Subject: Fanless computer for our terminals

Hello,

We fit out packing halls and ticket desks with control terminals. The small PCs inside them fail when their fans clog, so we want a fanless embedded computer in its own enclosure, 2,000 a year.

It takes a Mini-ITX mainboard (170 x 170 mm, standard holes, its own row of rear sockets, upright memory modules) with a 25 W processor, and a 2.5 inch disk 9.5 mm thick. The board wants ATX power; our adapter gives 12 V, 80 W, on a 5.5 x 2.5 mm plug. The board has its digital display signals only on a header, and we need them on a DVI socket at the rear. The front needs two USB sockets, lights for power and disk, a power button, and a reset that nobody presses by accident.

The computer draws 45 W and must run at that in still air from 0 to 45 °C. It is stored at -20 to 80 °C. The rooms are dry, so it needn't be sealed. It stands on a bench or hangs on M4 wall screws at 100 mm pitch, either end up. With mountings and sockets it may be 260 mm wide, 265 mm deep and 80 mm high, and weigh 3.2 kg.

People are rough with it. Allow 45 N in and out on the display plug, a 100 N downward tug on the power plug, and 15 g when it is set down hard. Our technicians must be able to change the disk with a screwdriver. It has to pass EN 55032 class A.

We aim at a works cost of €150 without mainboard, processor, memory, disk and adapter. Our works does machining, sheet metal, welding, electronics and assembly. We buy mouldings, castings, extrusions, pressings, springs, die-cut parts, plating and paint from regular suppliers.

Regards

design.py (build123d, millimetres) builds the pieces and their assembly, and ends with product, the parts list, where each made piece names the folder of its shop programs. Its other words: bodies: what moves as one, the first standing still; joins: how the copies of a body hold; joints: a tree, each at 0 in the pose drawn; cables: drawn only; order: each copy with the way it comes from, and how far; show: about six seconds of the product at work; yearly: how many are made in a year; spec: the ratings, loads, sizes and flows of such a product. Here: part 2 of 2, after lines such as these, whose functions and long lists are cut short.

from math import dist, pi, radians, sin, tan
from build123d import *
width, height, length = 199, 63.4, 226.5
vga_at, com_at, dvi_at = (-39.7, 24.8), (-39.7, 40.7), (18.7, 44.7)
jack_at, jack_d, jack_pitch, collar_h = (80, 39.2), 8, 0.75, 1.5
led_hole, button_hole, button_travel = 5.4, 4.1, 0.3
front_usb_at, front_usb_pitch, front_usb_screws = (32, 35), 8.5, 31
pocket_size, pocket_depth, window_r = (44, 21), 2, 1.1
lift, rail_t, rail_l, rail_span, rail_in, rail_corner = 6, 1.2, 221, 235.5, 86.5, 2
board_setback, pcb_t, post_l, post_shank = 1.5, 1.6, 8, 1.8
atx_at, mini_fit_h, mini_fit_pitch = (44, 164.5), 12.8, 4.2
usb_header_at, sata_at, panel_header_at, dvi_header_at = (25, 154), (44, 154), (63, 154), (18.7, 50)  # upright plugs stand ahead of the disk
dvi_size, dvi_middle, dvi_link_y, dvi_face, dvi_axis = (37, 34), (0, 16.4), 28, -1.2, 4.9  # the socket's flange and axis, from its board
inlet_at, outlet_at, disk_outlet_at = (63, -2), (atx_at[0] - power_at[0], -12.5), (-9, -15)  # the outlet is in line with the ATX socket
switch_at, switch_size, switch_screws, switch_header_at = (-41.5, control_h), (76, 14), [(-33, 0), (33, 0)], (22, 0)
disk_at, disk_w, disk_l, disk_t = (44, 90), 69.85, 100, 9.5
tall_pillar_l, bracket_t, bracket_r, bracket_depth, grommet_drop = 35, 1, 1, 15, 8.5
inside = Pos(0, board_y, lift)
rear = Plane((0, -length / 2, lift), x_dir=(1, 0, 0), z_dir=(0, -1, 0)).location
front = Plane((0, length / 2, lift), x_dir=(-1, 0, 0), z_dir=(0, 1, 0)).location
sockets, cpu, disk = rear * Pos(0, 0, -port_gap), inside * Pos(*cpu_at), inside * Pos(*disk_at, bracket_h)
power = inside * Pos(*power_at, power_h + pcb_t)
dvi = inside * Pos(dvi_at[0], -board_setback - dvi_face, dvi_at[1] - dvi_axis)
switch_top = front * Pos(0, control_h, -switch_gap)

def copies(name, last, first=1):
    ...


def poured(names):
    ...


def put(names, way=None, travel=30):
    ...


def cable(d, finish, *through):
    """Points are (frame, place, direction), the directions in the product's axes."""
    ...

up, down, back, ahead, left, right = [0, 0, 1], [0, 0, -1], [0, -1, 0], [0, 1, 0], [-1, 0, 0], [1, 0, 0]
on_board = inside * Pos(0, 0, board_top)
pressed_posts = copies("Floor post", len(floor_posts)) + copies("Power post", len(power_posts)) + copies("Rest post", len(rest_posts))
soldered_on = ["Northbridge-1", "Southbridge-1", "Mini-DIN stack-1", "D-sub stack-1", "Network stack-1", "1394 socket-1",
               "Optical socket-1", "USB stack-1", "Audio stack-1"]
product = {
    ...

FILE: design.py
    "cables": [  # DC plus and minus, ATX in ten pairs, disk power, disk data, USB, control, display ribbon; as cords without their plugs
        # Red leads the jack's centre pin to pin 3 of the inlet (plus), black its sleeve to pin 1 (ground).
        *[cable(2, colour, (rear, (jack_at[0] + x, jack_at[1], -collar_h - 11), ahead), (inside, (90, 26, 43 + x), ahead), (inside, (90, 185, 43 + x), ahead),
                (power, (inlet_at[0] + mini_fit_pitch / 2, inlet_at[1] + x, mini_fit_h), down))
          for x, colour in ((2.5, "red plastic"), (-2.5, "black plastic"))],
        *[cable(3.5, "yellow plastic", (power, (outlet_at[0] + x, outlet_at[1], mini_fit_h), up), (inside, (atx_at[0] + x, 177, 50), back),
                (on_board, (atx_at[0] + x, atx_at[1], mini_fit_h), down)) for x in [(k - 4.5) * mini_fit_pitch for k in range(10)]],
        cable(3, "red plastic", (power, (*disk_outlet_at, 7), up), (inside, (6, 176, 31), back), (inside, (10, 152, 31), back),
              (inside, (22, 147, 35), right), (disk, (-12, disk_l / 2, -grommet_drop), back)),
        cable(3, "orange plastic", (on_board, (*sata_at, 8), up), (inside, (49, 152, 49), right), (disk, (14, disk_l / 2, -grommet_drop), back)),
        cable(4, "black plastic", (front, (*front_usb_at, pocket_depth - 26), back), (inside, (-10, 192, 40), right), (inside, (19, 180, 44), back),
              (inside, (19, 162, 44), back), (on_board, (*usb_header_at, 8), down)),
        cable(3.5, "grey plastic", (switch_top, (switch_at[0] + switch_header_at[0], 0, -pcb_t - 6), back), (inside, (45, 203, 44), right),
              (inside, (69, 185, 44), back), (inside, (69, 162, 44), back), (on_board, (*panel_header_at, 8), down)),
        cable(3, "grey plastic", (dvi, (0, dvi_link_y, 6), ahead), (inside, (dvi_at[0], 36.5, 37), down), (on_board, (*dvi_header_at, 6), down)),
    ],
    "order": [
        {"group": "heat module", "steps": [
            put(["Heat spreader-1"]), put(["Processor block-1", "Northbridge block-1"], down), put(copies("Pillar", 4), up), put(copies("Heat pipe", 4), up),
            put(["Lid plate-1"], up), put(copies("Lid plate screw", 4), up)]},
        {"group": "backplate", "steps": [put(["Backplate-1"]), put(copies("Backplate post", 4), down), put(["Backplate film-1"], up)]},
        {"group": "DVI", "steps": [put(["DVI board-1"]), put(["DVI socket-1"], up)]},
        {"group": "mainboard", "steps": [
            put(["Mainboard-1", *soldered_on]), put(["Processor-1"], up), put(copies("Memory module", 2), up), poured(copies("Chip thermal gel", 2)),
            put(["@backplate"], down), put(["@heat module"], up, 50), put(copies("Spring", 4), up, 40),
            put(copies("Spring screw", 4), up, 50), put(["Southbridge sink-1"], up), put(copies("Sink screw", 2), up)]},
        {"group": "disk", "steps": [
            put(["Disk bracket-1"]), put(copies("Grommet", 2), left), put(copies("Grommet", 4, 3), right), put(["Disk-1"], down),
            put(copies("Disk screw", 2), left), put(copies("Disk screw", 4, 3), right), put(["Bracket foot-1"], down)]},
        {"group": "switch board", "steps": [
            put(["Switch board-1"]), put(["Reset switch-1", "Reset button-1", "Switch-1", "Button-1"], ahead), put(["Power LED-1", "Disk LED-1"], ahead)]},
        {"group": "front", "steps": [
            put(["Front panel-1"]), put(copies("Panel post", 2), back), put(["@switch board"], back), put(copies("Switch board screw", 2), back),
            put(["Front USB socket-1"], back), put(copies("USB screw", 2), ahead)]},
        {"group": "rear", "steps": [put(["Rear panel-1"]), put(["Port gasket-1"], ahead), put(["@DVI"], ahead), put(copies("Jack post", 6, 5), back)]},
        put(["Bottom chassis-1"]), put(pressed_posts, up), put(["Power thermal pad-1"], up), put(["Power board-1"], up, 50),
        put(copies("Board screw", 10, 5), up, 50), put(["@mainboard"], up, 60),
        # The jack posts draw the mainboard to the rear panel before it is screwed down.
        put(["@rear"], back, 50), put(["Panel screw-1", "Panel screw-3"], back), put(copies("Jack post", 4), back),
        put(copies("Board screw", 4), up, 50), put(["DC jack-1"], ahead), put(copies("Tall pillar", 3), up, 50),
        # All leads are plugged from above, into the open case; the front panel stands loose until the lid is down.
        put(["@front"], ahead, 40), put(["@disk"], up), put(copies("Bracket screw", 3), up),
        put(["Disk thermal pad-1"], up), poured(["Lid thermal gel-1"]), put(["Top chassis-1"], up),
        put(["Panel screw-2", "Panel screw-4"], back), put(copies("Panel screw", 8, 5), ahead), put(["Name strip-1"], up), put(["Warning sign-1"], up),
        put(copies("Rail", 2), down), put(copies("Rail washer", 6), down), put(copies("Spring washer", 6), down), put(copies("Rail screw", 6), down),
    ],
    "show": [{"move": {"power": button_travel}, "seconds": 0.8}, {"move": {"power": 0}, "seconds": 0.5}, {"light": True, "seconds": 2.5},
             {"move": {"reset": button_travel}, "seconds": 0.8}, {"move": {"reset": 0}, "seconds": 0.5}, {"light": True, "seconds": 1}],
    "spec": {"size": [rail_span, None, lift + height], "grams": 2700, "volts": 12, "watts": 45, "ambient": 45, "celsius": [-20, 80],
             "loads": [{"on": "Disk-1", "newtons": 15, "way": down},  # a shock of 15 g
                       {"on": "DVI socket-1", "newtons": 45, "way": ahead},  # plugging in
                       {"on": "DVI socket-1", "newtons": 45, "way": back},  # pulling out
                       {"on": "DC jack-1", "newtons": 100, "way": down}]},  # a tug on the plug
}
